**Folding mini camera quadcopter: product brief**

**Who and why**
- For beginners and teenagers who want a first camera drone that fits in a bag.
- Sold online by a toy brand. It travels by parcel and first-time pilots crash it, so broken arms and blades are the likeliest returns.

**Use**
- Arms unfold and fold by hand, without tools.
- One view can be set by hand anywhere from level to straight down. A second, fixed view looks down.
- Live video to a phone: 800 x 600 at 20 frames a second.
- Indoors and outdoors in still, dry air.

**Targets**
- Folded, rotors included: inside a case pocket of 145 x 110 x 60 mm.
- Flying mass: 94 g.
- Supply: 3.7 V nominal. Power in hover: 13 W.
- Flight time: 10 minutes per charge.
- The pack comes out without tools and recharges outside the craft within 2.5 hours.
- A knock on an open arm, or a 1 m drop in the case, must not break it.
- The owner can change a blade with one small screwdriver.

**Must fit**
- 5 V charging lead with Micro-USB plug.
- The brand's clip-on rotor guards. Each hooks into two 3.6 mm square windows under the rotor, 10.8 mm between centres and 3.5 mm inboard of the rotor axis. They clear rotors up to 125 mm across.

**Volume and cost**
- 300,000 a year.
- Ex-works cost of the craft with one pack: US$10 or less.

**Maker**
- A toy factory with its own toolroom, die casting, plastics moulding, sheet metal, turning, printing, circuit assembly and packing, and the usual suppliers of motors, cells, fasteners, springs, bearings and optics.

# The design

### What 94 g and 13 W ask of the rotors

At 94 g each rotor lifts 0.23 N in hover. The ideal power for that is thrust × √(thrust / (2 × air density × disc area)). It falls as the rotor grows, so the 13 W sets the rotor size and the 60 mm pocket sets the layout.

| Choice | Option | Result |
|---|---|---|
| Drive | Direct, 55 mm rotors | 5.9 W ideal for four; needs 45% overall efficiency, too much for small motors and blades |
| | **Geared, 111 mm rotors** | 2.9 W ideal; 22% is enough |
| Motor type | Brushless | More efficient, but needs four three-phase controllers; the US$10 rules it out |
| | **Brushed, coreless** | One transistor each |
| Motor position | Upright | 16 mm can, floor, gears and rotor make about 28 mm; two such stacks and 6 mm below give 62 mm |
| | **Flat in the arm** | 22.8 mm stack; 53.3 mm in all |
| Folded arms | All at one level | One more 11.4 mm arm on each side: about 120 mm wide |
| | **Front high, rear low** | About 97 mm wide |
| Open arms | Locked | A knock goes into the hinge |
| | **Sprung detent** | A knock toward the folded side folds the arm away |

The rotors are 111 mm across, within the guards' 125 mm. The nearest side of the body is 62 mm from a rotor axis, so the tips clear it by 6.5 mm in plan.

### Stacking the arms

The undersides of the rear arms are 6 mm above the ground and those of the front arms 30.5 mm. The rear pair folds first and its rotors pass beneath the open front arms. The 24.5 mm step exceeds the 22.8 mm rotor stack by 1.7 mm. Two arms that rock in their hinges can take 2 × 0.8 mm of that, so a step of 23 mm would let them brush. Front arms swing 117° and rear arms 120°.

The front covers carry legs and the tail has two skids. The nose of the body stands higher than its keel, so the folded rear rotors lie under it.

### Turning the drive through a right angle

Each 7 x 16 mm motor drives an 11-tooth pinion and a 48-tooth crown gear, 4.36 to 1.

- **Torque:** a rotor needs about 2.5 mN m in hover, at 6,050 rpm, and 2.5 × (7,500 / 6,050)² = 3.8 mN m at 7,500 rpm. The motor's peak of 1.15 mN m × 4.36 × 0.9 gives 4.5 mN m, so full throttle has about 0.7 mN m in reserve.
- **Speed:** 7,500 × 4.36 = 32,700 rpm, under the motor's 50,000 rpm.
- **Bearings:** a 1.5 mm shaft runs in two bronze bushes, one in the arm and one in its cover.
- **Thrust:** the crown gear lies under the pinion. Lift pulls its hub against the upper bush, where the mesh is deepest. A push from above opens the 0.58 mm mesh by 0.17 mm and ends with the shaft's collar on the lower bush, so the teeth are never a stop.

Two blades swing freely on posts, so they give way when they strike something. One screw through the cap releases both.

### Hinges that hold in flight and yield in a crash

Each arm turns on a 5 mm post shared by the two shells, with a body screw down its middle. The rotor's reaction tries to turn the arm with up to 4.5 mN m. The weakest open detent is estimated at 13 mN m, to be tested new and after long, warm storage, since the acetal leaves stay bent and creep.

One acetal spring serves each pair of arms. Its two leaves press on cams at the arm roots. Ramps that push a leaf toward its root rise at only 30°, because steeper ones would wedge. The open rear arms bear on ribs in the lower shell. Shell walls stop the other movements.

### Camera and battery

The nose camera tilts 90° between stops. Two squeezed O-rings give about 10 mN m of friction. A 3 g pod with its weight 10 mm off axis needs 0.3 mN m.

The pack holds a 500 mAh cell, protection, a charger and the Micro-USB socket, so it charges by itself. It slides in from the tail on rails and a thumb latch holds it. The last guide centres its nose before the contacts meet. The cell's 25C rating allows 12.5 A. Full throttle takes 7.5 A at most.

### Pieces at 300,000 a year

| Pieces | Material | Process | What it asks of the shape |
|---|---|---|---|
| Shells, belly cover, arms, arm covers, camera pod, pack, button, caps | ABS | Injection moulding | Mostly 1.0 to 1.1 mm walls, draft, cored bosses |
| Blades | PP | Injection moulding | Gate at the eye, trailing edge 0.3 mm thick |
| Pinions, crown gears, hubs, springs | Acetal | Injection moulding | Ribbed or plain press bores |
| Light guide, nose lens | Clear PC | Injection moulding | Flange for the gate |
| Rotor shafts | Stainless steel 420 | Cold heading, hardening, grinding | Headed collar, knurled seats |
| Three boards | FR4 | Etching, placing, reflow | 0.8 mm thick |
| Sticker | Card | Die cutting | Plain disc |

The body parts along a stepped seam, so the hinge seats open in the mould's direction. Only the battery tray needs side cores.

Bought parts are the motors, bushes, cell, thermistor, cameras, switch, nose lamp, battery connector, O-rings, motor pads, tape, an aerial sleeve and 36 tapping screws of 1.4 mm in two lengths.

### Wires through moving joints

Each motor's pair of 0.8 mm wires runs inside the arm, round the hinge sleeve and out of the root with a slack loop. The rear pairs then pass through a groove beside the battery.

Flat cables join both cameras to the video board. The nose camera's cable stands in a loop that unrolls as the camera tilts. A four-core link joins the video and flight boards.

### Building and repairing it

1. Fit the button, light guide, nose lamp and flight board to the upper shell.
2. Build each arm with its motor, gears, cover and rotor. The shaft's collar stands on an anvil while the hub is pressed on.
3. Stand the arms on the upper shell's posts, 3.3 mm long, and plug in the motors.
4. Screw the springs into the lower shell and close the body with six screws.
5. Screw in the battery plug through the belly hatch.
6. Clip on the belly cover with its cameras and video board.
7. Slide in the pack.

A blade change takes one screw. An arm change means opening the body.

### Check against the brief

| Target | Verdict |
|---|---|
| Pocket 145 x 110 x 60 mm | Met: about 130 x 97 x 53 mm |
| 94 g | **Missed:** body 32, boards 7, camera pod 3, pack 22, arms 4 x 9, rotors 4 x 2.1 make 108 g. Our moulds need walls of a full millimetre |
| 3.7 V | Met: one cell |
| 13 W in hover | **Just missed:** an estimated 3.6 A × 3.7 V = 13.3 W |
| 10 minutes | **Missed:** 0.5 Ah / 3.6 A = 8.3 minutes to empty, about 7.5 in use |
| Hand folding | To be tested: it needs no tools, and the rear caps pass under the front arms with 1.7 mm to spare |
| View from level to straight down; fixed view below | Met: 90° between stops; second camera in the belly |
| 800 x 600 at 20 frames a second | To be tested; 25 expected |
| Pack out without tools | Met: thumb latch |
| Charge within 2.5 hours | To be tested; about 110 minutes expected at 300 mA |
| Knock and 1 m drop | To be tested. A knock that pushes an arm past open meets its stop: on a rear arm, each newton at the rotor puts 78 / 10.5 = 7.4 N on the rib |
| Blade change | Met: one screw |
| Charging lead | Met: Micro-USB socket in the pack |
| Guards | To be tested: each arm cover has the two windows, clear 3.6 mm squares with no catch in the hooks' way. The crown gear turns 1.5 mm above the floor there, 1.35 mm when pushed down, so the hooks' height is to be tested |
| Still, dry air | To be tested: nothing needs a seal, but the motors, cooled by four slots each, need a heat test |
| 300,000 a year | Served by moulded pieces |
| US$10 | Not costed: the cost of the craft with one pack has to be worked out before release. Brushed motors, moulded detents and self-tapping screws serve it |

The 94 g and 10 minutes stay in the specification as targets. A bigger cell would lengthen the flight but add to a mass that is already too high.

Other weak spots:

- **Climb:** four rotors at 41 g lift 1.5 times the weight on a full cell, and an estimated 1.3 times at 3.7 V.
- **Hinge play:** a pod may rock by 0.6°, which is 0.8 mm at the rotor. When a rear and a front arm rock toward each other, 0.1 mm of the folding clearance is left. The height tolerances of shells, arms and caps must be summed before release; if they come to more, the 24.5 mm step must grow.
- **Gears:** they run dry, so wear needs a life test.
- **Stopping:** firmware that hangs can't cut off a blocked rotor, so each motor has its own current cut-out on the flight board, which stops it without the firmware. It must let starts and full throttle pass, and is still to be tested. The four add a little cost.

To do next. All four points hold up the release:

1. Test the motors' cut-outs: their current, their delay and the heat of a motor blocked just below the trip.
2. Ask the buyer: will 108 g, 13.3 W and 7.5 minutes do? The model that follows has neither the bigger cell nor the thinner walls. Meeting all three targets takes a 0.55 Ah cell and about 16 g less plastic, so thinner walls and costlier moulds; hover then needs about 13.3 × (94 / 108)^1.5 = 10.8 W.
3. Sum the height tolerances between the rear caps and the front arms, and raise the 24.5 mm step if they exceed the 0.1 mm left.
4. Work out the cost of the craft with one pack against the US$10.

design.py (build123d, millimetres) builds the pieces and their assembly, and ends with product, the parts list, where each made piece names the folder of its shop programs. Its other words: bodies: what moves as one, the first standing still; joins: how the copies of a body hold; joints: a tree, each at 0 in the pose drawn; after: joints that move first; holds_by: the pair that keeps a setting, or hand, or load; flexible: thin and springy; stops: copies that meet at the end of a range; couples: gears, screws, belts and cables; followers: pushed along until they touch; cables: drawn only; order: each copy with the way it comes from, and how far; show: about six seconds of the product at work; comes_out: pulls right out; bends: pressed aside as the other moves; limbs: a latch, tab or flap that bends as part of its piece; yearly: how many are made in a year; spec: the ratings, loads, sizes and flows of such a product; drives: what moves each axis; tools: tool points with their payload; balances: it walks, flies, swims or balances; tolerances: datums, sizes and fits that matter, by piece. Part 1 of 3:

FILE: design.py
"""Pieces are drawn as the craft flies: X to its right, Y to the nose, Z up from the feet."""
import math
from collections import namedtuple
from functools import cache

from build123d import *


def pair(x, *rest):
    return [(x, *rest), (-x, *rest)]


# ---- Moulding and screws
WALL, UPPER_WALL, SHELL_WALL = 1.0, 1.05, 1.1
DRAFT = 1.0
RIB_DRAFT = 0.6
RIB = 1.1
LEAD_IN = 0.3
LAND_W, BUSH_CRUSH, PINION_CRUSH = 0.25, 0.06, 0.09  # a ribbed seat: its lands yield and take the interference, and the hub sees 30 MPa at most
SCREW_D, SCREW_HEAD_D, SCREW_HEAD_H = 1.4, 2.7, 1.15
SHORT_SCREW, LONG_SCREW, NOSE_FLANGE, POST_FLANGE = 4, 6, 2.4, 1.2
PILOT_D, CLEAR_D, COUNTERBORE_D, BOSS_D = 1.1, 1.6, 3.0, 3.3

# ---- Arms: X along the arm from its hinge, Y to its outer side, Z up from the underside of the cover
EASY_RAMP = 30  # of a detent ramp that pushes the leaf toward its root, where a steeper one would wedge
Arm = namedtuple("Arm", "hinge level heading folded hand length offset elbow open_ramp folded_ramp advance relief")
FRONT = Arm(hinge=(21.4, 17.6), level=30.5, heading=26.6, folded=-90, hand=1, length=76, offset=5.4, elbow=(7.5, 0.5), open_ramp=EASY_RAMP, folded_ramp=40, advance=0, relief=0)
REAR = Arm(hinge=(22.1, -42.2), level=6, heading=-29.6, folded=90, hand=-1, length=78, offset=6.1, elbow=(4.2, -0.5), open_ramp=58, folded_ramp=EASY_RAMP, advance=2.5, relief=0.2)
ARM_HALF, ARM_SEAM, ROOT_TOP, ARM_TOP, ARM_EDGE = 5.7, 4, 9.5, 11.5, 0.8
STEP_X, STEP_SKEW, STEP_RUN = 21, 30, 3
ROOT_R, ROOT_ROOF, SLEEVE_D, POST_D = 5.8, 1.6, 7.1, 5.0
FOLD_PLAY, FOLD_END_PLAY = 0.08, 0.05  # across the post, and at each end of the sleeve; both seats are tuned in the mould, so that a pod rocks about 0.6 degrees each way
LEAD_SLOT, LEAD_SLIT, ROOT_RIBS = (118, 170), 121, (205, 290)  # degrees round the root
# Detents: a spring's nose lies on a ramp of the root's cam and presses the arm on its stop. The ramp of an open rear arm pushes away
# from the leaf's root, a way in which the leaf is soft, so it is turned into the nose by the arm's advance, in degrees
CAM_R, CAM_TOP, NOSE_R, NOSE_TIP_R, NOSE_H, NOSE_PRELOAD = 7.05, 8.8, 0.6, 6, 1, 0.45
SPRING_L, SPRING_T, SPRING_H, SPRING_PLATE, SPRING_SCREW = 11, 1.6, 5.6, 5.6, (10.4, 3.7)
GUSSET_RUN, GUSSET_DROP = 11, 0.5  # ahead of each post of the front spring, and under its top
# Places along the arm, from the rotor axis
POD = [(-13.6, ARM_HALF, 0.8), (-13, 8.7, 2), (-9.6, 8.7, 2), (-8, 7.4, 1), (-4.8, 10, 8), (3.8, 10, 10), (15.6, 0, 6)]
EAR_SCREW, MID_SCREW, TIP_SCREW, SCREW_SEAT = (-11, 6.3), -34, 10.1, 1.6
VENTS_X, VENT_Y, VENT_SIZE = (-20.6, -14.9), 1.55, (3.8, 2)
GUARD_WINDOW, GUARD_WINDOW_SIZE = (-3.5, 5.4), 3.6
SHAFT_BOSS_D, SHAFT_BOSS_H = 6, 1.3
DIMPLE_D, DIMPLE_DEPTH, POD_DIMPLE, ROOT_DIMPLE, LEG_DIMPLE = 1.5, 0.15, (-7.3, 0), (9, 8.6), (5.6, 0)
TOWER = [(8.6, 12.2), (7.4, 12.2), (3.4, 13.5)]
LEG_ROOT, LEG_TIP = [(1.9, 6, 0.6), (10.6, 5.2, 4.7)], [(3.2, 3.7, 0.6), (8, 3.5, 3)]

# ---- Drive: a motor lying in the arm turns a crown gear on the rotor shaft
MOTOR_D, MOTOR_L, MOTOR_SHAFT_D, MOTOR_SHAFT_L = 7, 16, 0.8, 4.3
MOTOR_FACE, MOTOR_Z, MOTOR_PLAY = -10, 5.5, 0.15
PAD_D, PAD_T, PADS_X = 3, 1.3, (-24.3, -11.4)  # the can is shut in between three saddles; heat-proof pads, squeezed 23%, keep it from turning
MODULE, PINION_TEETH, GEAR_TEETH, PRESSURE_ANGLE, BACKLASH = 0.3, 11, 48, 20, 0.1
PINION_SHIFT, PINION_TIP_R, PINION_ROOT_R, PINION_L, PINION_X = 0.1, 1.98, 1.3, 3.2, -9
CROWN_R, CROWN_TIP, CROWN_ROOT, GEAR_WEB, GEAR_HUB_D = (7, 8), 1.42, 2.1, 0.9, 3.4
# The crown gear lies under the pinion, and the mesh is deepest when the lift holds its hub against the upper bush.
THRUST_GAP, GEAR_END_PLAY = 0.02, 0.15
BUSH_D, BUSH_L, BUSH_Z = 4, 2, (-0.3, 10.5)  # ISO 2795 bush 1.5 x 4 x 2
SHAFT_D, SHAFT_L, SHAFT_Z, RUNNING_PLAY = 1.5, 16.8, 0.2, 0.04
COLLAR_D, COLLAR_Z = 2.6, BUSH_Z[0] + BUSH_L + GEAR_END_PLAY
COLLAR_BAND = 0.02  # its thrust face is ground this close to the face on which the gear sits
GEAR_SEAT, HUB_SEAT_D = (MOTOR_Z - CROWN_ROOT - GEAR_WEB, 7), 1.34
KNURL_PRESS = 0.02  # the gear's knurl is straight, the hub's is crossed and also holds it down; drawn without the crests that stand 0.05 higher
RATIO = GEAR_TEETH / PINION_TEETH

# ---- Rotors
HUB_Z, HUB_PLATE_Z, BLADE_Z, CAP_Z, CAP_TOP = 14, 17.35, 19.45, 20.5, 22.8
HUB_SIZE, HUB_BOSS_D, HUB_POST_D = (19.4, 7.2), 4.6, 4.2
PIVOT_R, PIVOT_D, EYE_D, EYE_T, END_PLAY = 6, 2.5, 6.8, 1.8, 0.15
EYE_FLAT = (9, 2.8)
CAP_FLOOR, CAP_RIB, CAP_SOCKET, CAP_SCREW_SEAT = 1.5, 0.9, 0.6, 1.0
# Station, leading edge, trailing edge, pitch angle, thickness, camber
BLADE = [(2.5, 2.1, -2.1, 0, 1.4, 0), (6.5, 4, -4.2, 7, 1.35, 0.15), (10.5, 6, -6.5, 15, 1.2, 0.5), (14.5, 6.8, -7.3, 18, 1.15, 0.75),
         (18.5, 6.6, -7, 18, 1.1, 0.8), (50.5, 3.5, -3.6, 10, 1, 0.4)]
BLADE_STEP = 4
BLADE_L, BLADE_EDGE, BLADE_TIP_R = 49.5, 0.3, 2
# The aerofoil from its thin trailing edge to its round nose: share of the chord, share of the thickness; full aft, so that it fills
AEROFOIL = [(0.08, 0.66), (0.25, 0.87), (0.65, 1), (0.88, 0.9), (0.97, 0.56)]
HEIGHT = FRONT.level + CAP_TOP

# ---- Body
FRONT_SEAM, REAR_SEAM = (arm.level + ROOT_TOP + FOLD_END_PLAY for arm in (FRONT, REAR))
WAIST_Y, NOSE_Y, TAIL_Y = (1.5, -27), 59, -58.2
HEAD = [(20.2, WAIST_Y[0], 1.5), (28.4, 9.3, 2), (25.3, 48.5, 10), (17, 57.3, 14), (9, NOSE_Y, 20)]
BACK = [(16.3, TAIL_Y + 0.6, 1.6), (17.2, -45, 30), (17.2, WAIST_Y[1], 30)]
LOBE = [(13, -61), (26.7, -50.9, 3), (28.5, -36.4, 2), (13, -22.9)]
LOBE_Z, EAR_TOP = 8.5, 19.2
# Station, height of the crown, half width between the creases, slope of the shoulders
ROOF = [(-62, 38.6, 10, 0.6), (-46, 43.6, 13.3, 0.55), (-26, 46.6, 14.6, 0.42), (-2, 48.2, 15, 0.32), (22, 48.3, 15, 0.3), (43, 46.4, 15, 0.28), (62, 41.6, 13.5, 0.24)]
CROWN_DROP, ROOF_CREASE, ROOF_EDGE = 0.8, 3, 1.1
BELLY_Z, DECK_Z, KEEL_FRONT = 6.4, 8.5, 30.3
KEEL = [(13.3, BELLY_Z), (17, DECK_Z), (20.3, 40)]
HEAD_Z, CHIN_Z = 30.3, 24.5
CHIN = [(18, 24), (18, 54, 7)]
NOSE_SCREW, NOSE_SPIGOT = (22.9, 39), 1.5  # the upper shell's bosses reach this far below the seam, so that the screws end under the low roof
DOWEL, DOWEL_D, DOWEL_HOLE_D = (12, 52), 1.8, 2
SPIGOT, MOUTH_LEAD = 3.3, 0.8  # the upper shell's share of each hinge post, on which the arm stands until the body is shut; lead-in at the stops
STOP_SETBACK, STOP_PLAY = 1.6, 0.02  # an open rear arm's neck bears on a rib, this far from the elbow; the mouth's wall stands clear by the arm's relief
SHELL_JOINTS = [*pair(*FRONT.hinge, FRONT_SEAM - SPIGOT), *pair(*REAR.hinge, REAR_SEAM - SPIGOT), *pair(*NOSE_SCREW, FRONT_SEAM - NOSE_SPIGOT)]
SHELL_SCREWS = [(x, y, z - (NOSE_FLANGE if y == NOSE_SCREW[1] else POST_FLANGE)) for x, y, z in SHELL_JOINTS]
TAIL_EDGE, GRILLE_DIMPLE = 1.1, (0, -42.9)
SKID_X, SKID_T, SKID_EDGE, SKID = 12.5, 2.6, 0.8, [(-56.8, 7), (-54.6, 0, 1.4), (-49, 0, 2), (-45.3, 7)]
BUTTON_Y, BUTTON_D, BUTTON_SEAT, BUTTON_TOP = 0, 8.2, 46.4, 48.6
BUTTON_SLACK, SWITCH_TRAVEL = 0.4, 0.25  # the slack outlasts the tolerances of shell, button and switch
SLIT_Y, SLIT_SIZE, SLIT_SEAT, SLIT_FLANGE = -22.3, (22.5, 3.6), 43.8, 1.1
NOSE_LENS_HALF, NOSE_LENS_Z, LAMP_Y, LAMP_Z = 7, 37.3, 50.5, 38.1
HATCH_HALF, HATCH_Y, CATCH_Z = 14.35, (-15, 26.5), 14
RAIL_X, RAIL_PLAY, RAIL_RAMP, ROOF_RIB_Y = 10.4, 0.02, 3.5, (-56.8, -46, -36)
GUIDE_PLAY, GUIDES_Y = 0.4, (-48.4, -44.9, -29)  # a rear motor's leads are pressed and glued into the groove between the first two guides
GATE_PLAY, GATE_Y, GATE_LEAD, GATE_FINGER = 0.1, (-5.2, -3.8), 0.5, 1.8  # the last guide centres the battery's nose before the blades meet

# ---- Belly cover
COVER_HALF, COVER_REAR, COVER_Z, COVER_WALL, FLUTED_WALL, COVER_DRAFT = 16.7, -16.9, 4, 1.05, 1.5, 14
GRILLE_HALF, GRILLE_REAR, GRILLE_PITCH, GRILLE_GROOVE, GRILLE_Y, GRILLE_DEPTH = 16, -40.9, 3.25, 2.4, (-44.5, -22.5), 1
GRILLE_SLOTS_Y, SLOT_SIZE = (-35.5, -27), (4.9, 1.15)
FLUTE_PITCH, FLUTE_W, FLUTE_Y, FLUTE_DEPTH = 2.72, 2.1, (1.7, 25.5), 0.4
SIDE_SLOTS_X, SIDE_SLOTS_Y = 11.7, (-1.2, 6.5, 14.4)
WINDOWS = [((12.75, 22.1), (3.5, 6.8)), ((8.8, 7.1), (2.5, 6.8))]
HOOK_WINDOW, HOOK_PLAY, HOOK_BARB, HOOK_RAMP = 6.6, 0.15, 0.55, 0.12
SIDE_HOOKS, FRONT_HOOK = [(HATCH_HALF - HOOK_PLAY, y) for y in (1.9, 13.9)], (WINDOWS[0][0][0] - WINDOWS[0][1][0] / 2 + 0.1, WINDOWS[0][0][1])
ANTENNA_HOLE, ANTENNA_HOLE_D = (13.6, -11.4), 1.9
COVER_PEG, PEG_D = (13.4, -36), 1.8
SLEEVE_SIZE = (2.2, 2)  # on the aerial, too thick to pass its hole
LENS_Y, LENS_RING_D, LENS_RING_H, LENS_HOLE_D = 14.3, 10.4, 2.1, 6.7
STICKER, STICKER_D, STICKER_T = (6.1, -30.5), 10.4, 0.2

# ---- Cameras
TILT = (41, 13)
POD_SIZE, POD_R, POD_FRONT, POD_SEAM, POD_BACK, POD_DRAFT = (19.4, 14), 3, 10.3, -1.8, -7.8, 2
TILT_STOP, STOP_LUG_X, POD_WALL, POD_SLOT = 6.5, (4, 6), 1.05, (13, 1.4)
RING_BORE, RING_CORD = 3.5, 1.2  # O-rings on the trunnions, squeezed by a quarter between pod and cheeks: about 10 mN m of friction
TRUNNION_D, TRUNNION_X, CHEEK_X, BARREL_D, BARREL_X = RING_BORE, 11.9, (10.55, 13.2), 6.6, 17
# Station, lower edge, crest, upper edge
CHEEK = [(KEEL_FRONT - 1.6, 4.3, 8.2, DECK_Z), (KEEL_FRONT + 0.4, 4.9, 8.4, DECK_Z), (36.5, 7.4, TILT[1], 17), (44.8, 9, TILT[1], 17), (46.5, 11, TILT[1], 15)]
CAMERA_W, CAMERA_H, CAMERA_BARREL_D, CAMERA_BARREL_L = 8.5, 3.5, 6.4, 2.6

# ---- Battery: a 752540 pouch cell in a cassette
PACK_HALF, PACK_Z, PACK_SEAM, PACK_FRONT, PACK_NOSE_R, LID_T = 14.1, 17, 27.5, 5, 1.4, 1.15
NOSE_RUN, NOSE_TAPER, LID_TAPER = 3, 1, 0.5  # the cassette's nose is tapered all round
CAP_HALF, CAP_HEIGHT, FOOT_HALF = 15.2, 34.7, 8.1
FOOT_NOSE, FOOT_SHOULDER, THUMB_HALF, THUMB_SLIT = -49.7, -54, 4.1, 0.8
LATCH_ROOT, LATCH_TIP, LATCH_CATCH, LATCH_PLAY, LATCH_T, LATCH_BARB, LATCH_LIFT = -56, -36.6, -40, 0.4, 1.5, 0.85, 4.5
LATCH_STEP = -51.7
CELL, CELL_Y, TAPE = (25, 40, 7.5), -36.3, (24, 39, 0.8)
THERMISTOR, THERMISTOR_SIZE = (6.5, -28), (3.6, 6, 0.5)
PLUG_SIZE, PLUG_L, PLUG_EAR_X, PLUG_EAR_T, BLADE_PITCH, CONTACT = (8, 5, 3), 4, 5.75, 1.2, 3.6, (0.5, 2)
PLUG_TIE_Y = 17.5  # the video link runs ahead of this rib, away from the battery

# ---- Boards: outline (half width, rear, front), underside and holes
BOARD_T = 0.8
FLIGHT_BOARD, FLIGHT_Z = (13.5, -33, 15), 37
FLIGHT_HOLES = [(x, y) for x in (-10.8, 10.8) for y in (-20, -3)]
MOTOR_SOCKET_X, LAMP_SOCKET_Y, LINK_SOCKET, SUPPLY_PADS, RADIO_PAD, BAROMETER = 8.2, 5, (8.5, -11.5), (2.3, 12), (-2.5, -31), (9, -11.5)
VIDEO_BOARD, VIDEO_Z = (12.3, -13, 18), 9.3
VIDEO_HOLES, VIDEO_POSTS = pair(9.2, -3.6), pair(9.2, 14.8)
NOSE_SOCKET, DOWN_SOCKET, VIDEO_LINK, WIFI_PAD = (0.6, 13.2), (0.6, -8.8), (8.1, 7.3), (-10.4, -11.1)
PACK_BOARD, PACK_BOARD_Y, PACK_BOARD_Z = (12.7, -0.5, 18.8), PACK_FRONT - 20, 23.6  # its places count from its own origin
PACK_HOLES = [(-10, 16), (10, 2.2)]
USB_Y, CELL_PADS, CHARGE_LAMP, THERMISTOR_PADS_Y = 10, (2.3, 1.8), (3.3, 13.8), (2.4, 0.9)
SWITCH_W, SWITCH_H, PLUNGER_D, PLUNGER_H = 6, 3.4, 3.5, 4.3
PLUG_Z = PACK_BOARD_Z + BOARD_T
PLUG_SCREWS = pair(PLUG_EAR_X, PACK_FRONT + PLUG_L / 2, PLUG_Z - 1)

CUT = Mode.SUBTRACT
FAR = 100


# ---------------------------------------------------------------- Moulded features

def slope(degrees):
    return math.tan(math.radians(degrees))


def polar(radius, degrees):
    return radius * math.cos(math.radians(degrees)), radius * math.sin(math.radians(degrees))


def both_sides(half):
    """A whole outline from its right half."""
    return [*half, *((-x, *rest) for x, *rest in reversed(half))]


def oblong(x0, x1, y0, y1, radius=0):
    return [(x0, y0, radius), (x1, y0, radius), (x1, y1, radius), (x0, y1, radius)]


def outline(corners, inset=0.0):
    """A closed wire through corners (x, y) or (x, y, radius), moved in by inset."""
    if sum(a[0] * b[1] - b[0] * a[1] for a, b in zip(corners, [*corners[1:], corners[0]])) < 0:
        corners = corners[::-1]
    points, turns = [Vector(*c[:2]) for c in corners], []
    for k, corner in enumerate(corners):
        come, go = (points[k] - points[k - 1]).normalized(), (points[(k + 1) % len(points)] - points[k]).normalized()
        angle = math.atan2(come.cross(go).Z, come.dot(go))
        inward = Vector(0, 0, 1).cross(come + go).normalized()
        tip = points[k] + inward * (inset / math.cos(angle / 2))
        if len(corner) > 2 and corner[2]:
            radius = max(corner[2] - inset * math.copysign(1, angle), 0.15)
            run, sag = radius * math.tan(abs(angle) / 2), radius * (1 / math.cos(angle / 2) - 1)
            turns.append([tip - come * run, tip + inward * math.copysign(sag, angle), tip + go * run])
        else:
            turns.append([tip])
    edges = []
    for turn, following in zip(turns, [*turns[1:], turns[0]]):
        if len(turn) > 1:
            edges.append(Edge.make_three_point_arc(*turn))
        edges.append(Edge.make_line(turn[-1], following[0]))
    return Wire(edges)


class Drafted(BasePartObject):
    """An outline at z0 that draws in toward z1; edge rounds its far rim."""

    def __init__(self, corners, z0, z1, draft=DRAFT, inset=0.0, edge=0.0, mode=Mode.ADD):
        far = Pos(Z=z1) * outline(corners, inset + slope(draft) * abs(z1 - z0))
        solid = Solid.make_loft([Pos(Z=z0) * outline(corners, inset), far], ruled=True)
        if edge:
            solid = solid.fillet(edge, solid.faces().sort_by(Axis.Z)[-1 if z1 > z0 else 0].edges())
        super().__init__(part=solid, mode=mode)


class Rib(Drafted):
    """An outline at its tip that thickens toward its root."""

    def __init__(self, corners, tip, root, mode=Mode.ADD):
        super().__init__(corners, tip, root, -RIB_DRAFT, mode=mode)


class Turned(BasePartObject):
    """A round feature through (radius, height) points."""

    def __init__(self, profile, mode=Mode.ADD):
        points = [(0, profile[0][1]), *profile, (0, profile[-1][1])]
        face = Face(Wire.make_polygon([(r, 0, z) for r, z in points]))
        super().__init__(part=Solid.revolve(face, 360, Axis.Z), mode=mode)


class Boss(Turned):
    """A round post of diameter d at its tip, thicker toward its root; nose chamfers the tip."""

    def __init__(self, d, tip, root, nose=0.0, draft=RIB_DRAFT, mode=Mode.ADD):
        start = [(d / 2 - nose, tip), (d / 2, tip + math.copysign(nose, root - tip))] if nose else [(d / 2, tip)]
        super().__init__([*start, (d / 2 + slope(draft) * abs(root - tip), root)], mode)


class Bore(Turned):
    """A cored hole from its mouth to its floor, with a lead-in."""

    def __init__(self, d, mouth, floor, lead=LEAD_IN, draft=0.0, mode=CUT):
        way, wide = math.copysign(1, floor - mouth), d / 2 + slope(draft) * abs(floor - mouth)
        start = [(wide + lead, mouth), (wide, mouth + way * lead)] if lead else [(wide, mouth)]
        super().__init__([*start, (d / 2, floor)], mode)


class Dimple(Turned):
    """A shallow round mark in a face that looks down."""

    def __init__(self, z):
        super().__init__([(DIMPLE_D / 2, z), (DIMPLE_D / 2 - 2 * DIMPLE_DEPTH, z + DIMPLE_DEPTH)], CUT)


class RibbedBore(BasePartObject):
    """A seat for a pin of diameter d: wider than the pin, but for the lands that the pin crushes."""

    def __init__(self, d, mouth, floor, crush=BUSH_CRUSH, lands=6, lead=LEAD_IN):
        with BuildPart(mode=Mode.PRIVATE) as seat:
            Bore(d + 0.2, mouth, floor, 0, mode=Mode.ADD)
            with PolarLocations(0, lands):
                Drafted(oblong(0, d, -LAND_W / 2, LAND_W / 2), mouth, floor, 0, mode=CUT)
            Turned([(d / 2 + lead, mouth), ((d - crush) / 2, mouth + math.copysign(lead + crush / 2, floor - mouth)), ((d - crush) / 2, floor)])
        super().__init__(part=seat.part, mode=CUT)


class Across(BasePartObject):
    """A side profile (Y, Z) that runs from x0 to x1."""

    def __init__(self, corners, x0=-FAR, x1=FAR, inset=0.0, mode=Mode.ADD):
        super().__init__(part=Solid.extrude(Plane.YZ.offset(x0) * Face(outline(corners, inset)), (x1 - x0, 0, 0)), mode=mode)


class Along(BasePartObject):
    """A cross profile (X, Z) that runs from y0 to y1."""

    def __init__(self, corners, y0=-FAR, y1=FAR, inset=0.0, mode=Mode.ADD):
        super().__init__(part=Solid.extrude(Plane.XZ.offset(-y0) * Face(outline(corners, inset)), (0, y1 - y0, 0)), mode=mode)


def sector(radius, start, end):
    return [(0, 0), *(polar(radius, start + (end - start) * k / 3) for k in range(4))]


# ---------------------------------------------------------------- Arms

def arm_neck(arm):
    return [(arm.elbow[0], arm.offset + ARM_HALF, 1.5), (arm.elbow[1], 5, 1.2), (-2, 0, 1.2), (3.5, -3.5, 1.2), (7.8, arm.offset - ARM_HALF, 6)]


def arm_plan(arm):
    pod = [(arm.length + x, y, r) for x, y, r in POD]
    inner = [(x, arm.offset - y, r) for x, y, r in pod[:-1]]
    outer = [(x, arm.offset + y, r) for x, y, r in reversed(pod)]
    return [*inner, *outer, *arm_neck(arm)]


def rotor_axis(arm):
    return Pos(arm.length, arm.offset)


def arm_screws(arm):
    x, y = EAR_SCREW
    return [(MID_SCREW, 0), (x, y), (x, -y)] + ([(TIP_SCREW, 0)] if arm is REAR else [])


def step_plane(arm, x, z, run, rise):
    """The skew ramp that leaves height z at x; its normal points into the thick part of the arm."""
    return Plane((x, arm.offset, z), z_dir=(*polar(abs(rise), STEP_SKEW), -math.copysign(run, rise)))


@cache
def beam_skin(arm, inset=0.0):
    low = ARM_SEAM - bool(inset)
    with BuildPart() as step:
        Drafted(oblong(-10, 40, -15, 20), ROOT_TOP - inset, ARM_TOP + 1, 0)
        split(bisect_by=step_plane(arm, STEP_X - 2, ROOT_TOP, 2.5, ARM_TOP - ROOT_TOP).offset(inset), keep=Keep.BOTTOM)
    with BuildPart() as skin:
        Drafted(arm_plan(arm), low, ARM_TOP - inset, inset=inset - slope(DRAFT) * bool(inset), edge=0 if inset else ARM_EDGE)
        Turned([(ROOT_R - inset + slope(DRAFT) * bool(inset), low), (ROOT_R - inset - slope(DRAFT) * (ARM_TOP - ARM_SEAM), ARM_TOP)])
        add(step.part, mode=CUT)
        with Locations(rotor_axis(arm)):
            Turned([(TOWER[0][0] - inset + 0.1, ARM_TOP - 2), (TOWER[0][0] - inset, TOWER[0][1] - inset), *((r - inset / 5, z - inset) for r, z in TOWER[1:])])
    return skin.part


@cache
def lead_slit():
    """The motor's leads are laid through it sideways, with their plug on."""
    with BuildPart() as slit:
        with Locations(Rot(Z=LEAD_SLIT)):
            Rib(oblong(SLEEVE_D / 2 + 0.5, ROOT_R + 1, -0.5, 0.5), ROOT_TOP + 0.5, ARM_SEAM - 1)
    return slit.part


@cache
def detent_cam(arm):
    """The land on the root, with a ramp where the spring's nose lies when the arm is open and one where it lies when folded."""
    ramps = []
    for heading, way, angle, advance in ((arm.heading, 1, arm.open_ramp, arm.advance), (arm.folded, -1, arm.folded_ramp, 0)):
        nose = Rot(Z=arm.hand * (180 - heading) - advance) * Pos(NOSE_TIP_R + NOSE_PRELOAD + NOSE_R, 0) * Rot(Z=-way * angle)
        ramps.append([tuple((nose * Pos(-NOSE_R, way * run)).position)[:2] for run in (-2.2, 4)])
    with BuildPart() as cam:
        Drafted([(0, 0), *ramps[0], polar(13, 210), *reversed(ramps[1])], ARM_SEAM, CAM_TOP, RIB_DRAFT)
        Boss(2 * CAM_R, CAM_TOP, ARM_SEAM, mode=Mode.INTERSECT)
    return cam.part


@cache
def motor_bed(way):
    """The room for the can in the saddles, open downward (-1) or upward (1)."""
    with BuildPart() as bed:
        with BuildSketch(Plane.YZ.offset(MOTOR_FACE + 1)):
            with Locations((0, MOTOR_Z + way * 5)):
                SlotCenterToCenter(10, MOTOR_D + RUNNING_PLAY, rotation=90)
        extrude(amount=-MOTOR_L - 2)
        Rib(oblong(MOTOR_FACE - MOTOR_L - MOTOR_PLAY, MOTOR_FACE + MOTOR_PLAY, -5, 5), MOTOR_Z - way * 4, MOTOR_Z + way * 2, mode=Mode.INTERSECT)
    return bed.part


@cache
def arm_beam(arm):
    tail = MOTOR_FACE - MOTOR_L
    with BuildPart() as saddles:
        Rib(oblong(MOTOR_FACE - 1.2, MOTOR_FACE + MOTOR_PLAY + RIB, -5.2, 5.2), ARM_SEAM + 0.4, ARM_TOP - WALL / 2)
        Rib(oblong(tail - MOTOR_PLAY - RIB, tail + 1.2, -5.1, 5.1), ARM_SEAM + 0.4, ARM_TOP - WALL / 2)
        add(motor_bed(-1), mode=CUT)
        Rib(oblong(tail - 2, MOTOR_FACE + 2, -2.3, 2.3), MOTOR_Z + 2.35, ARM_SEAM, mode=CUT)  # way for the leads and the pinion
    with BuildPart() as slot:
        with BuildSketch(Plane.XY.offset(ROOT_TOP - ROOT_ROOF - 0.05)):
            Circle(ROOT_R - WALL - 0.12)
            Circle(SLEEVE_D / 2 + 0.1, mode=CUT)
            Polygon(*sector(9, *LEAD_SLOT), align=None, mode=Mode.INTERSECT)
        extrude(amount=2)
    with BuildPart() as spine:
        y, end = arm.offset - 1, STEP_X + 3
        Rib([(2.9, -0.9), (10, y - 0.65), (end, y - 0.65), (end, y + 0.65), (9.5, y + 0.65), (2.6, 1.5)], ARM_SEAM + RIB + 0.15, ARM_TOP)
        add(beam_skin(arm, WALL / 2), mode=Mode.INTERSECT)
    with BuildPart() as beam:
        add([beam_skin(arm), detent_cam(arm)])
        add(beam_skin(arm, WALL), mode=CUT)
        # Hinge sleeve, tied to the root by a thick roof and ribs and to the arm by a spine
        Boss(SLEEVE_D, ARM_SEAM, ROOT_TOP - WALL / 2)
        Boss(2 * ROOT_R - WALL, ROOT_TOP - ROOT_ROOF, ROOT_TOP - WALL / 2)
        with Locations(*(Rot(Z=angle) for angle in ROOT_RIBS)):
            Rib(oblong(SLEEVE_D / 2 - 0.5, ROOT_R - WALL / 2, -RIB / 2, RIB / 2), ARM_SEAM + 0.3, ROOT_TOP - WALL / 2)
        add(spine.part)
        for mouth in (ARM_SEAM, ROOT_TOP):
            Bore(POST_D + FOLD_PLAY, mouth, (ARM_SEAM + ROOT_TOP) / 2)
        add([slot.part, lead_slit()], mode=CUT)
        with Locations(rotor_axis(arm)):
            add(saddles.part)
            Boss(BUSH_D + 2.2, BUSH_Z[1], TOWER[-1][1] - WALL * 0.7)
            RibbedBore(BUSH_D, BUSH_Z[1], BUSH_Z[1] + BUSH_L)
            Bore(SHAFT_D + 0.6, TOWER[-1][1], BUSH_Z[1], 0)
            with Locations(*arm_screws(arm)[1:3]):
                Boss(3.8, ARM_SEAM, ARM_TOP - WALL * 0.8)
            with Locations(*(p for p in arm_screws(arm) if not p[1])):
                Boss(BOSS_D - 0.3, ARM_SEAM, ARM_TOP - WALL * 0.8)
            with Locations(*arm_screws(arm)):
                Bore(PILOT_D, ARM_SEAM, ARM_TOP - WALL - 1)
    return beam.part


@cache
def cover_skin(arm, inset=0.0):
    with BuildPart() as skin:
        Drafted(arm_plan(arm), ARM_SEAM + bool(inset), inset, inset=inset - slope(DRAFT) * bool(inset), edge=0 if inset else ARM_EDGE)
        split(bisect_by=step_plane(arm, STEP_X, ARM_SEAM, STEP_RUN, -ARM_SEAM).offset(inset))
        if arm is FRONT:
            tip = -arm.level + inset * 1.9
            ends = [Pos(arm.length, arm.offset, z) * outline([*half, *((x, -y, r) for x, y, r in reversed(half))], inset) for half, z in ((LEG_ROOT, 0.9 + inset), (LEG_TIP, tip))]
            add(Solid.make_loft(ends, ruled=True))
    return skin.part


@cache
def arm_cover(arm):
    with BuildPart() as flap:  # closes the cable channel of the root
        Drafted(arm_plan(arm), ARM_SEAM, ARM_SEAM + RIB, 0, WALL + 0.12)
        split(bisect_by=Plane((STEP_X, arm.offset, 0), z_dir=(*polar(1, STEP_SKEW), 0)).offset(1), keep=Keep.BOTTOM)
        split(bisect_by=Plane.YZ.offset(5.2))
    with BuildPart() as saddle:  # shuts the can in; its horns pilot the cover in the beam
        x = sum(VENTS_X) / 2
        Rib(oblong(x - RIB / 2, x + RIB / 2, -4.55, 4.55), MOTOR_Z - 0.6, WALL / 2)
        Rib(oblong(x - RIB / 2 - 0.1, x + RIB / 2 + 0.1, -5.1, 5.1), ARM_SEAM - 0.2, WALL / 2)
        add(motor_bed(1), mode=CUT)
    with BuildPart() as cover:
        add(cover_skin(arm))
        add(cover_skin(arm, WALL), mode=CUT)
        add(flap.part)
        with Locations(rotor_axis(arm)):
            add(saddle.part)
            Turned([(SHAFT_BOSS_D / 2 - 0.4, -SHAFT_BOSS_H), (SHAFT_BOSS_D / 2, 0.4 - SHAFT_BOSS_H), (SHAFT_BOSS_D / 2, BUSH_Z[0] + BUSH_L)])
            RibbedBore(BUSH_D, BUSH_Z[0] + BUSH_L, BUSH_Z[0])
            with Locations(*arm_screws(arm)):
                Boss(4.1, ARM_SEAM, WALL * 0.8)
                Bore(COUNTERBORE_D, 0, SCREW_SEAT, 0)
                Bore(CLEAR_D, ARM_SEAM, 0, 0)
            Bore(2 * CROWN_R[1] + 0.9, ARM_SEAM, GEAR_SEAT[0] - 0.4, 0, DRAFT)  # room for the gear
        with BuildSketch(Plane.XY.offset(-1)):
            with Locations(rotor_axis(arm)):
                with Locations(*((x, y) for x in VENTS_X for y in (-VENT_Y, VENT_Y))):
                    SlotOverall(*VENT_SIZE)
                with Locations(*((GUARD_WINDOW[0], y) for y in (-GUARD_WINDOW[1], GUARD_WINDOW[1]))):
                    Rectangle(GUARD_WINDOW_SIZE, GUARD_WINDOW_SIZE)
        extrude(amount=WALL + 1.01, mode=CUT)
        with Locations(rotor_axis(arm)):
            if arm is FRONT:
                Drafted([*LEG_TIP, *((x, -y, r) for x, y, r in reversed(LEG_TIP))], -arm.level, 0.8 - arm.level, 5, 0.75, mode=CUT)
            with Locations(LEG_DIMPLE if arm is FRONT else POD_DIMPLE):
                Dimple(0.8 - arm.level if arm is FRONT else 0)
        if arm is REAR:
            with Locations(ROOT_DIMPLE):
                Dimple(ARM_SEAM)
    return cover.part


def handed(part, hand):
    if hand > 0:
        return part
    with BuildPart() as other:
        add(mirror(part, Plane.XZ, mode=Mode.PRIVATE))
    return other.part


def make_front_right_arm():
    return handed(arm_beam(FRONT), FRONT.hand)


def make_front_left_arm():
    return handed(arm_beam(FRONT), -FRONT.hand)


def make_rear_right_arm():
    return handed(arm_beam(REAR), REAR.hand)


def make_rear_left_arm():
    return handed(arm_beam(REAR), -REAR.hand)


def make_front_right_cover():
    return handed(arm_cover(FRONT), FRONT.hand)


def make_front_left_cover():
    return handed(arm_cover(FRONT), -FRONT.hand)


def make_rear_right_cover():
    return handed(arm_cover(REAR), REAR.hand)


def make_rear_left_cover():
    return handed(arm_cover(REAR), -REAR.hand)


def spring_origin(arm):
    """In the craft: the middle of the spring's top, at the face of its bar."""
    return Pos(0, arm.hinge[1] + SPRING_L, arm.level + ARM_SEAM - 0.2 + SPRING_H)


def spring_screws(arm):
    return [tuple((spring_origin(arm) * Pos(*place)).position) for place in pair(*SPRING_SCREW)]


def detent_spring(arm):
    """A stiff bar with two leaves, one for each arm of a pair, drawn as moulded."""
    tip = arm.hinge[0] - NOSE_TIP_R
    outer, end = tip - NOSE_H, -SPRING_L - NOSE_R
    frame = both_sides([(outer, SPRING_T), (outer, end - 0.1), (outer - SPRING_T, end - 0.1), (outer - SPRING_T, 0, 0.8)])
    with BuildPart() as spring:
        Drafted(oblong(-outer, outer, 0.5, SPRING_PLATE, 0.5), -RIB, 0, 0)
        Drafted(frame, -RIB, 0, 0)
        Drafted(frame, -RIB, -SPRING_H, RIB_DRAFT)
        for side in (1, -1):
            nose = oblong(side * (outer - 0.7), side * tip, end, end + 2 * NOSE_R, NOSE_R - 0.05)
            Drafted(nose, -RIB, -SPRING_H, RIB_DRAFT)
            Drafted(nose, -RIB, 0, 0)
            Along([(side * tip, -RIB), (side * tip, 0), (side * outer, 0)], mode=CUT)  # leads the nose on to the cam as the body is shut
        with Locations(*pair(*SPRING_SCREW)):
            Bore(CLEAR_D, 0, -RIB, 0)
    return spring.part


def make_front_spring():
    return detent_spring(FRONT)


def make_rear_spring():
    return detent_spring(REAR)


# ---------------------------------------------------------------- Drive

BASE_R = MODULE * PINION_TEETH / 2 * math.cos(math.radians(PRESSURE_ANGLE))


def pinion_half_angle(radius):
    """Half the angle that a pinion tooth takes at this radius, in radians."""
    involute = lambda a: math.tan(a) - a
    at_pitch = (math.pi / 2 + 2 * PINION_SHIFT * slope(PRESSURE_ANGLE)) / PINION_TEETH
    return at_pitch + involute(math.radians(PRESSURE_ANGLE)) - involute(math.acos(min(BASE_R / radius, 1)))


def crown_tooth_section(radius):
    """At each radius the crown gear is a rack that rolls on the pinion."""
    rolling = radius / RATIO
    flank = math.tan(math.acos(BASE_R / rolling))
    thick = 2 * math.pi * radius / GEAR_TEETH - 2 * rolling * pinion_half_angle(rolling) - BACKLASH
    half = [(thick / 2 + (z - rolling) * flank, z) for z in (CROWN_TIP, CROWN_ROOT)]
    return Wire.make_polygon([(radius, y, -z) for y, z in both_sides([*half, (half[1][0], CROWN_ROOT + 0.2)])])


def make_pinion():
    radii = [BASE_R + (PINION_TIP_R - BASE_R) * k / 4 for k in range(5)]
    flank = [polar(r, math.degrees(pinion_half_angle(r))) for r in radii]
    with BuildSketch() as tooth:
        with BuildLine():
            upper = Spline(*flank)
            lower = Spline(*((x, -y) for x, y in flank))
            ThreePointArc(upper @ 1, (PINION_TIP_R, 0), lower @ 1)
            Polyline(upper @ 0, (0, 0), lower @ 0)
        make_face()
    with BuildPart() as pinion:
        with BuildSketch():
            Circle(PINION_ROOT_R)
            with PolarLocations(0, PINION_TEETH):
                add(tooth.sketch)
        extrude(amount=PINION_L)
        RibbedBore(MOTOR_SHAFT_D, 0, PINION_L, PINION_CRUSH, 3, 0.2)
    return pinion.part


def make_crown_gear():
    """Its origin is where the motor's axis crosses the rotor's."""
    low, high = GEAR_SEAT[0] - MOTOR_Z, BUSH_Z[1] - THRUST_GAP - MOTOR_Z
    tooth = Solid.make_loft([crown_tooth_section(r) for r in (CROWN_R[0], sum(CROWN_R) / 2, CROWN_R[1])], ruled=True)
    with BuildPart() as gear:
        with BuildSketch(Plane.XY.offset(low)):
            Circle(CROWN_R[1] + 0.2)
            with PolarLocations(4.4, 6):
                Circle(1.5, mode=CUT)
        extrude(amount=GEAR_WEB)
        with PolarLocations(0, GEAR_TEETH, start_angle=180 / GEAR_TEETH):
            add(tooth)
        Boss(GEAR_HUB_D, high, -CROWN_ROOT, LEAD_IN)
        Bore(SHAFT_D - KNURL_PRESS, low, high)
    return gear.part


def shaft_profile(journal_d, collar_z=COLLAR_Z):
    """The gear is pressed down on to the collar. The hub's seat is thin enough to pass the gear and the upper bush with its knurl."""
    journal, gear, hub = journal_d / 2, SHAFT_D / 2, HUB_SEAT_D / 2
    collar, start, end, neck = (z - SHAFT_Z for z in (collar_z, *GEAR_SEAT, HUB_Z))
    return [(journal - 0.2, 0), (journal, 0.2), (journal, collar), (COLLAR_D / 2, collar), (COLLAR_D / 2, start), (gear, start), (gear, end - 0.1), (journal, end),
            (journal, neck - 0.4), (hub, neck), (hub, SHAFT_L - 0.1), (hub - 0.1, SHAFT_L)]


def make_rotor_shaft():
    with BuildPart() as shaft:
        Turned(shaft_profile(SHAFT_D - RUNNING_PLAY))
    return shaft.part


def make_motor_pad():
    with BuildPart() as pad:
        Turned([(PAD_D / 2, 0), (PAD_D / 2 - 0.25, -PAD_T)])
    return pad.part


def make_bush():
    with BuildPart() as bush:
        Cylinder(BUSH_D / 2, BUSH_L, align=(Align.CENTER, Align.CENTER, Align.MIN))
        Hole(SHAFT_D / 2)
        chamfer(bush.edges().filter_by(GeomType.CIRCLE), 0.15)
    return bush.part


def make_motor():
    with BuildPart() as can:
        Cylinder(MOTOR_D / 2, MOTOR_L, align=(Align.CENTER, Align.CENTER, Align.MAX))
        chamfer(can.edges().filter_by(GeomType.CIRCLE), 0.2)
        Bore(MOTOR_SHAFT_D + RUNNING_PLAY, 0, 1 - MOTOR_L, 0)
        Turned([(2.5, -1.9), (2.5, 2.9 - MOTOR_L)], mode=CUT)
    return can.part


def make_motor_rotor():
    with BuildPart() as rotor:
        Turned([(MOTOR_SHAFT_D / 2, 1.2 - MOTOR_L), (MOTOR_SHAFT_D / 2, MOTOR_SHAFT_L - 0.1), (MOTOR_SHAFT_D / 2 - 0.1, MOTOR_SHAFT_L)])
        Turned([(2.3, -2), (2.3, 3 - MOTOR_L)])  # cup winding
    return rotor.part


# ---------------------------------------------------------------- Rotors, at the heights of the arm

def make_rotor_hub():
    face = BLADE_Z - EYE_T / 2 - END_PLAY
    with BuildPart() as hub:
        with BuildSketch(Plane.XY.offset(HUB_PLATE_Z)):
            SlotOverall(*HUB_SIZE)
        extrude(amount=face - HUB_PLATE_Z)
        Boss(HUB_BOSS_D, HUB_Z, HUB_PLATE_Z, LEAD_IN)
        Boss(HUB_POST_D, CAP_Z, face)
        with Locations(*pair(PIVOT_R, 0)):
            Boss(PIVOT_D, CAP_Z + CAP_SOCKET - END_PLAY, face, LEAD_IN)
        Bore(HUB_SEAT_D - KNURL_PRESS, HUB_Z, SHAFT_Z + SHAFT_L)
        Bore(PILOT_D, CAP_Z, HUB_Z)
    return hub.part


def make_rotor_cap():
    with BuildPart() as cap:
        with BuildSketch(Plane.XY.offset(CAP_Z)):
            SlotOverall(*HUB_SIZE)
        extrude(amount=CAP_TOP - CAP_Z)
        with BuildSketch(Plane.XY.offset(CAP_Z + CAP_FLOOR)):
            SlotOverall(HUB_SIZE[0] - 2 * CAP_RIB, HUB_SIZE[1] - 2 * CAP_RIB)
            Rectangle(HUB_SIZE[0], CAP_RIB, mode=CUT)
            with Locations((0, 0), *pair(PIVOT_R - 0.5, 0)):
                Rectangle(CAP_RIB, HUB_SIZE[1], mode=CUT)
            Circle(COUNTERBORE_D / 2 + 0.7, mode=CUT)
        extrude(amount=1, mode=CUT)
        Bore(COUNTERBORE_D, CAP_TOP, CAP_Z + CAP_SCREW_SEAT, 0)
        Bore(CLEAR_D, CAP_TOP, CAP_Z, 0)
        with Locations(*pair(PIVOT_R, 0)):
            Bore(PIVOT_D + 0.2, CAP_Z, CAP_Z + CAP_SOCKET, 0.15)
    return cap.part


def camber_line(row, share):
    """A point of the blade's mean line, from the trailing edge (0) to the leading edge (1)."""
    x, lead, trail, pitch, _, camber = row
    y = trail + (lead - trail) * share
    return Vector(x, y, (y - (lead + trail) / 2) * slope(pitch) + camber * (4 * share * (1 - share) - 0.5))


def blade_section(row):
    thicknesses = [(0, BLADE_EDGE), *((share, row[4] * full) for share, full in AEROFOIL)]
    upper, lower = ([camber_line(row, share) + Vector(0, 0, side * thickness / 2) for share, thickness in thicknesses] for side in (1, -1))
    runs = [math.sqrt(1 - share) for share, _ in thicknesses]
    skin = Edge.make_spline([*upper, camber_line(row, 1), *reversed(lower)], parameters=[*(-run for run in runs), 0, *reversed(runs)])
    return Wire([skin, Edge.make_line(lower[0], upper[0])])


def blade_rows():
    """The table of the blade, filled in at even steps."""
    for a, b in zip(BLADE, BLADE[1:]):
        count = round((b[0] - a[0]) / BLADE_STEP)
        yield from (tuple(u + (v - u) * k / count for u, v in zip(a, b)) for k in range(count))
    yield BLADE[-1]


@cache
def make_blade_a():
    """Turns anticlockwise, seen from above."""
    _, lead, trail, *_ = BLADE[-1]
    with BuildPart() as blade:
        add(Solid.make_loft([blade_section(row) for row in blade_rows()]))
        Drafted([(-5, -12), (BLADE_L, trail - 0.15, BLADE_TIP_R), (BLADE_L, lead + 0.15, BLADE_TIP_R), (-5, 12)], -5, 5, 0, mode=Mode.INTERSECT)
        with BuildSketch() as flat:
            Ellipse(*EYE_FLAT)
            split(bisect_by=Plane.YZ)
        extrude(amount=EYE_T, both=True, mode=CUT)
        extrude(flat.sketch, amount=EYE_T / 2, both=True)
        Cylinder(EYE_D / 2, EYE_T)
        Hole((PIVOT_D + 0.25) / 2)
    return blade.part


def make_blade_b():
    return handed(make_blade_a(), -1)


# ---------------------------------------------------------------- Shells

def arm_frame(arm, heading):
    """The frame of a right arm in plan; its Y is to be multiplied by the arm's hand."""
    return Pos(*arm.hinge) * Rot(Z=heading)


def arm_point(arm, heading, x, y):
    return tuple((arm_frame(arm, heading) * Pos(x, y * arm.hand)).position)[:2]


@cache
def below_seam():
    with BuildPart() as below:
        Across([(-FAR, -FAR), (FAR, -FAR), (FAR, FRONT_SEAM), (WAIST_Y[0], FRONT_SEAM), (WAIST_Y[1], REAR_SEAM), (-FAR, REAR_SEAM)])
    return below.part


@cache
def roof(inset=0.0):
    sections = []
    for y, top, crease, fall in ROOF:
        top, wide = top - inset * 1.08, 33
        edge = top - CROWN_DROP
        rim = [(crease, y, edge), (wide, y, edge - fall * (wide - crease)), (wide, y, 5)]
        sections.append(Wire([Edge.make_three_point_arc((-crease, y, edge), (0, y, top), rim[0]), *Wire.make_polygon(both_sides(rim), close=False).edges()]))
    return Solid.make_loft(sections)


def roof_edges(part, shared):
    """The rim of the roof (1) or its creases (2)."""
    top = [face.edges() for face in part.faces() if face.normal_at().Z > 0.5]
    return [edge for edge in part.edges() if sum(edge in edges for edges in top) == shared]


@cache
def upper_skin(inset=0.0):
    low, draft = 12, 1.5
    with BuildPart() as ears:
        for lobe in (LOBE, [(-x, *rest) for x, *rest in LOBE]):
            Drafted(lobe, low, EAR_TOP - inset, 2, inset - slope(2) * (REAR_SEAM - low), edge=0 if inset else 0.9)
        split(bisect_by=Plane.XZ.offset(-TAIL_Y - 0.5 - inset), keep=Keep.BOTTOM)
    with BuildPart() as skin:
        Drafted(both_sides(BACK + HEAD), low, 52, draft, inset - slope(draft) * (FRONT_SEAM - low))
        add(roof(inset), mode=Mode.INTERSECT)
        if not inset:
            fillet(roof_edges(skin.part, 2), ROOF_CREASE)
            fillet(roof_edges(skin.part, 1), ROOF_EDGE)
        add(ears.part)
    return skin.part


@cache
def battery_door():
    with BuildPart() as door:
        Along(both_sides([(CAP_HALF + 0.5, 10), (CAP_HALF + 0.2, CAP_HEIGHT - 1.2), (CAP_HALF - 1.2, CAP_HEIGHT + 0.2)]), -FAR, TAIL_Y + 3)
    return door.part


def make_upper_shell():
    top, (start, level, end), lid = 50, ROOF_RIB_Y, PACK_SEAM + LID_T + 1.5 * GATE_PLAY
    with BuildPart() as roof_rib:  # its ramp runs from the door's lintel down to the battery's lid
        Rib(oblong(-RIB / 2, RIB / 2, TAIL_Y + 1, end), lid, top)
        Across([(TAIL_Y, 0), (level, 0), (level, lid), (start, CAP_HEIGHT + 0.3), (TAIL_Y, CAP_HEIGHT + 0.3)], mode=CUT)
    with BuildPart() as cradle:  # of the nose lamp
        Rib(oblong(-2.7, 2.7, LAMP_Y + 1.15, LAMP_Y + 1.15 + RIB), LAMP_Z - 0.8, top)
        with BuildSketch(Plane.XZ.offset(-LAMP_Y)):
            with Locations((0, LAMP_Z - 1.5)):
                SlotCenterToCenter(3, 3.06, rotation=90)
        extrude(amount=-3, mode=CUT)
    with BuildPart() as inside:
        for arm, seam, root in ((FRONT, FRONT_SEAM, top), (REAR, REAR_SEAM, EAR_TOP)):
            with Locations(*pair(*arm.hinge)):
                Boss(POST_D + 0.9, seam, root)
                Boss(POST_D, seam - SPIGOT, seam, LEAD_IN, 0)
        with Locations(*pair(*NOSE_SCREW)):
            Boss(BOSS_D + 0.4, FRONT_SEAM - NOSE_SPIGOT, top)
        with Locations(*pair(*DOWEL)):
            Boss(DOWEL_D, FRONT_SEAM - 1.8, top, LEAD_IN)
        with Locations(*FLIGHT_HOLES):
            Boss(BOSS_D - 0.3, FLIGHT_Z + BOARD_T, top)
        add(roof_rib.part)
        for side in (1, -1):  # side guides of the battery bay
            face = PACK_HALF + GUIDE_PLAY
            for y in GUIDES_Y:
                Rib([(side * 18, y), (side * (face + LEAD_IN), y), (side * face, y + RIB / 2), (side * face, y + RIB), (side * 18, y + RIB)], PACK_Z + 2, top)
        add(cradle.part)
        with Locations((0, BUTTON_Y)):
            Boss(BUTTON_D + 2.6, BUTTON_SEAT, top)
        Rib(oblong(-SLIT_SIZE[1] / 2 - 1.2, SLIT_SIZE[1] / 2 + 1.2, SLIT_Y - SLIT_SIZE[0] / 2 - 1.2, SLIT_Y + SLIT_SIZE[0] / 2 + 1.2, 2.9), SLIT_SEAT, top)
        add(upper_skin(WALL / 2), mode=Mode.INTERSECT)
    with BuildPart() as shell:
        add(upper_skin())
        add([upper_skin(UPPER_WALL), below_seam(), battery_door()], mode=CUT)
        add(inside.part)
        with Locations((0, BUTTON_Y)):
            Bore(BUTTON_D + 0.4, BUTTON_SEAT, top, 0)
        add(light_slit(0.1), mode=CUT)
        for (x, y, z), (*_, seat) in zip(SHELL_JOINTS, SHELL_SCREWS):
            with Locations((x, y)):
                Bore(PILOT_D - 0.1, z, seat + LONG_SCREW + (2.4 if y == FRONT.hinge[1] else 0.6), draft=RIB_DRAFT)
        with Locations(*FLIGHT_HOLES):
            Bore(PILOT_D - 0.1, FLIGHT_Z + BOARD_T, FLIGHT_Z + BOARD_T + SHORT_SCREW + 0.5, draft=RIB_DRAFT)
    return shell.part


@cache
def light_slit(play):
    length, width = SLIT_SIZE
    with BuildPart() as slit:
        Drafted(oblong(-width / 2, width / 2, SLIT_Y - length / 2, SLIT_Y + length / 2, width / 2 - 0.1), SLIT_SEAT, 50, inset=-play)
    return slit.part


@cache
def guide_core():
    """Hollows the light guide to an even wall."""
    length, width = SLIT_SIZE
    with BuildPart() as core:
        Drafted(oblong(-width / 2, width / 2, SLIT_Y - length / 2, SLIT_Y + length / 2, width / 2 - 0.1), SLIT_SEAT - SLIT_FLANGE, 50, inset=WALL)
        add(roof(UPPER_WALL), mode=Mode.INTERSECT)
    return core.part


def make_light_guide():
    with BuildPart() as guide:
        add(light_slit(0))
        add(roof(), mode=Mode.INTERSECT)
        with BuildSketch(Plane.XY.offset(SLIT_SEAT)):
            with Locations((0, SLIT_Y)):
                SlotOverall(SLIT_SIZE[0] + 2.4, SLIT_SIZE[1] + 2.4, rotation=90)
        extrude(amount=-SLIT_FLANGE)
        add(guide_core(), mode=CUT)
    return guide.part

def make_button():
    stem = FLIGHT_Z + BOARD_T + PLUNGER_H + BUTTON_SLACK
    with BuildPart() as button:
        Turned([(BUTTON_D / 2 + 1, BUTTON_SEAT - WALL), (BUTTON_D / 2 + 1, BUTTON_SEAT), (BUTTON_D / 2, BUTTON_SEAT), (BUTTON_D / 2, BUTTON_TOP)])
        fillet(button.edges().sort_by(Axis.Z)[-1], 0.4)
        Bore(BUTTON_D - 2 * WALL, BUTTON_SEAT - WALL, BUTTON_TOP - WALL, 0)
        Boss(2, stem, BUTTON_TOP - WALL, LEAD_IN)
    return button.part


def tail_y(z):
    """The tail leans out from the belly to the seam."""
    return TAIL_Y + 0.6 * (REAR_SEAM - z) / (REAR_SEAM - BELLY_Z)


@cache
def lower_skin(inset=0.0):
    """Keel, rear lobes, head and chin; the room inside rides over the deck."""
    top, edge = 42 + inset * 2, BELLY_Z + TAIL_EDGE
    with BuildPart() as skin:
        Along(both_sides([*KEEL[:2], (KEEL[2][0] + (top - 40) * 0.105, top)]), -62, KEEL_FRONT + 3, inset)
        for lobe in (LOBE, [(-x, *rest) for x, *rest in LOBE]):
            Drafted(lobe, REAR_SEAM + 1, LOBE_Z + inset, 2, inset - slope(2), edge=0 if inset else 0.9)
        deck = [(GRILLE_Y[0] - 0.2, 0), (GRILLE_Y[0] + 0.2, DECK_Z), (KEEL_FRONT, DECK_Z)] if inset else [(KEEL_FRONT - 0.2, 0)]
        Across([(tail_y(edge), edge), (tail_y(edge) + edge, 0), *deck, (KEEL_FRONT + 0.6, 44), (tail_y(44), 44)], inset=inset, mode=Mode.INTERSECT)
        with BuildPart():
            Drafted(both_sides([(15, -3.4), *HEAD]), FRONT_SEAM + 1, HEAD_Z + inset, 2, inset - slope(2))
            for side in (1, -1):
                split(bisect_by=Plane((side * 27.9, 15, HEAD_Z), z_dir=(-side * 0.34, -0.1, 1)).offset(inset))
            split(bisect_by=Plane((0, 51, HEAD_Z), z_dir=(0, -0.45, 1)).offset(inset))
        Drafted(both_sides(CHIN), HEAD_Z + 2.6, CHIN_Z + inset, 16, inset)
    return skin.part


@cache
def arm_slots():
    """The mouths in which the arms swing; their ends are the stops, but for the open rear arms."""
    with BuildPart() as slots:
        for arm in (FRONT, REAR):
            outer, inner = arm.offset + ARM_HALF + STOP_PLAY + arm.relief, arm.offset - ARM_HALF - STOP_PLAY
            mouth = [arm_point(arm, arm.heading, x, outer) for x in (arm.elbow[0] - 1.5, 22)] + [arm_point(arm, (arm.heading + arm.folded) / 2, 26, 0)]
            mouth += [arm_point(arm, arm.folded, x, inner) for x in (19, 1)]
            floor, lead = arm.level + ARM_SEAM - FOLD_END_PLAY, arm.level + ROOT_TOP - 1.5 * MOUTH_LEAD
            for side in (1, -1):
                Rib([(side * x, y) for x, y in mouth], floor, floor + 7)
                Drafted([(side * x, y) for x, y in mouth], lead, lead + 2 * MOUTH_LEAD, -34)
    return slots.part


@cache
def rear_stops():
    """A rib from each rail, square to the neck of the open arm, with a lead-in at its end."""
    elbow, root = (Vector(arm_point(REAR, REAR.heading, x, y)) for x, y, _ in arm_neck(REAR)[:2])
    along = (root - elbow).normalized()
    seat = Plane(elbow + along * STOP_SETBACK, x_dir=(along.Y, -along.X, 0), z_dir=(0, 0, 1))
    top, end = REAR.level + ROOT_TOP, -STOP_PLAY - slope(RIB_DRAFT) * (ROOT_TOP - ARM_SEAM)
    with BuildPart() as stops:
        with Locations(seat):
            Rib(oblong(RAIL_X - seat.origin.X, end, -RIB / 2, RIB / 2), top, BELLY_Z)
            Along([(end - MOUTH_LEAD, top), (end + MOUTH_LEAD, top), (end + MOUTH_LEAD, top - 3 * MOUTH_LEAD)], mode=CUT)
        mirror(about=Plane.YZ)
    return stops.part


def foot_plan(half, nose, shoulder, z):
    """The round-nosed foot of the battery, which lies in a notch of the belly."""
    rear = TAIL_Y - 4
    line = Wire.make_polygon([(-half, shoulder, z), (-half, rear, z), (half, rear, z), (half, shoulder, z)], close=False)
    return Wire([*line.edges(), Edge.make_three_point_arc((half, shoulder, z), (0, nose, z), (-half, shoulder, z))])


@cache
def foot_notch():
    return Solid.make_loft([foot_plan(FOOT_HALF + play, FOOT_NOSE + play + 0.3, FOOT_SHOULDER + play + 0.3, z) for play, z in ((0.25, BELLY_Z), (0.4, REAR_SEAM + 1))], ruled=True)


@cache
def grille_grooves():
    half, (rear, front) = GRILLE_GROOVE / 2, GRILLE_Y
    with BuildPart() as grooves:
        for k in range(-3, 4):
            inner, outer = k * GRILLE_PITCH - math.copysign(half, k), k * GRILLE_PITCH + math.copysign(half, k)
            Drafted([(inner, rear), (outer, rear), (outer, front - 3.4 * (abs(k) == 3)), (inner, front)], BELLY_Z, BELLY_Z + GRILLE_DEPTH, 22)
    return grooves.part


@cache
def lens_notch():
    with BuildPart() as notch:
        Rib(oblong(-NOSE_LENS_HALF - 0.1, NOSE_LENS_HALF + 0.1, NOSE_Y - 2, NOSE_Y + 2), NOSE_LENS_Z, FRONT_SEAM + 1)
    return notch.part


@cache
def under_plug_seat():
    """The room below the two brackets that reach out over the hatch, and below their bosses."""
    back, ear = PACK_FRONT + PLUG_L + 0.05, PLUG_Z - 1 + PLUG_EAR_T
    with BuildPart() as room:
        Across([(PACK_FRONT - 1, 0), (HATCH_Y[1], 0), (HATCH_Y[1], DECK_Z + SHELL_WALL), (23, 19.5), (back, PLUG_Z - 1.5), (back, ear), (PACK_FRONT - 1, ear)], -8, 8)
    return room.part


@cache
def gate_opening():
    """The way through the battery's last guide, flared at its rear."""
    (rear, front), half, lid = GATE_Y, PACK_HALF + GATE_PLAY, PACK_SEAM + LID_T + GATE_PLAY
    with BuildPart() as opening:
        Rib(both_sides([(half + GATE_LEAD, rear - 1), (half + GATE_LEAD, rear), (half, front - 0.5), (half, front + 1)]), lid + GATE_LEAD, DECK_Z - 0.5)
        Across([(rear, lid + GATE_LEAD), (front - 0.5, lid), (front + 2, lid), (front + 2, lid + GATE_LEAD)], mode=CUT)
    return opening.part


def pod_half_height(z):
    return POD_SIZE[1] / 2 - slope(POD_DRAFT) * z
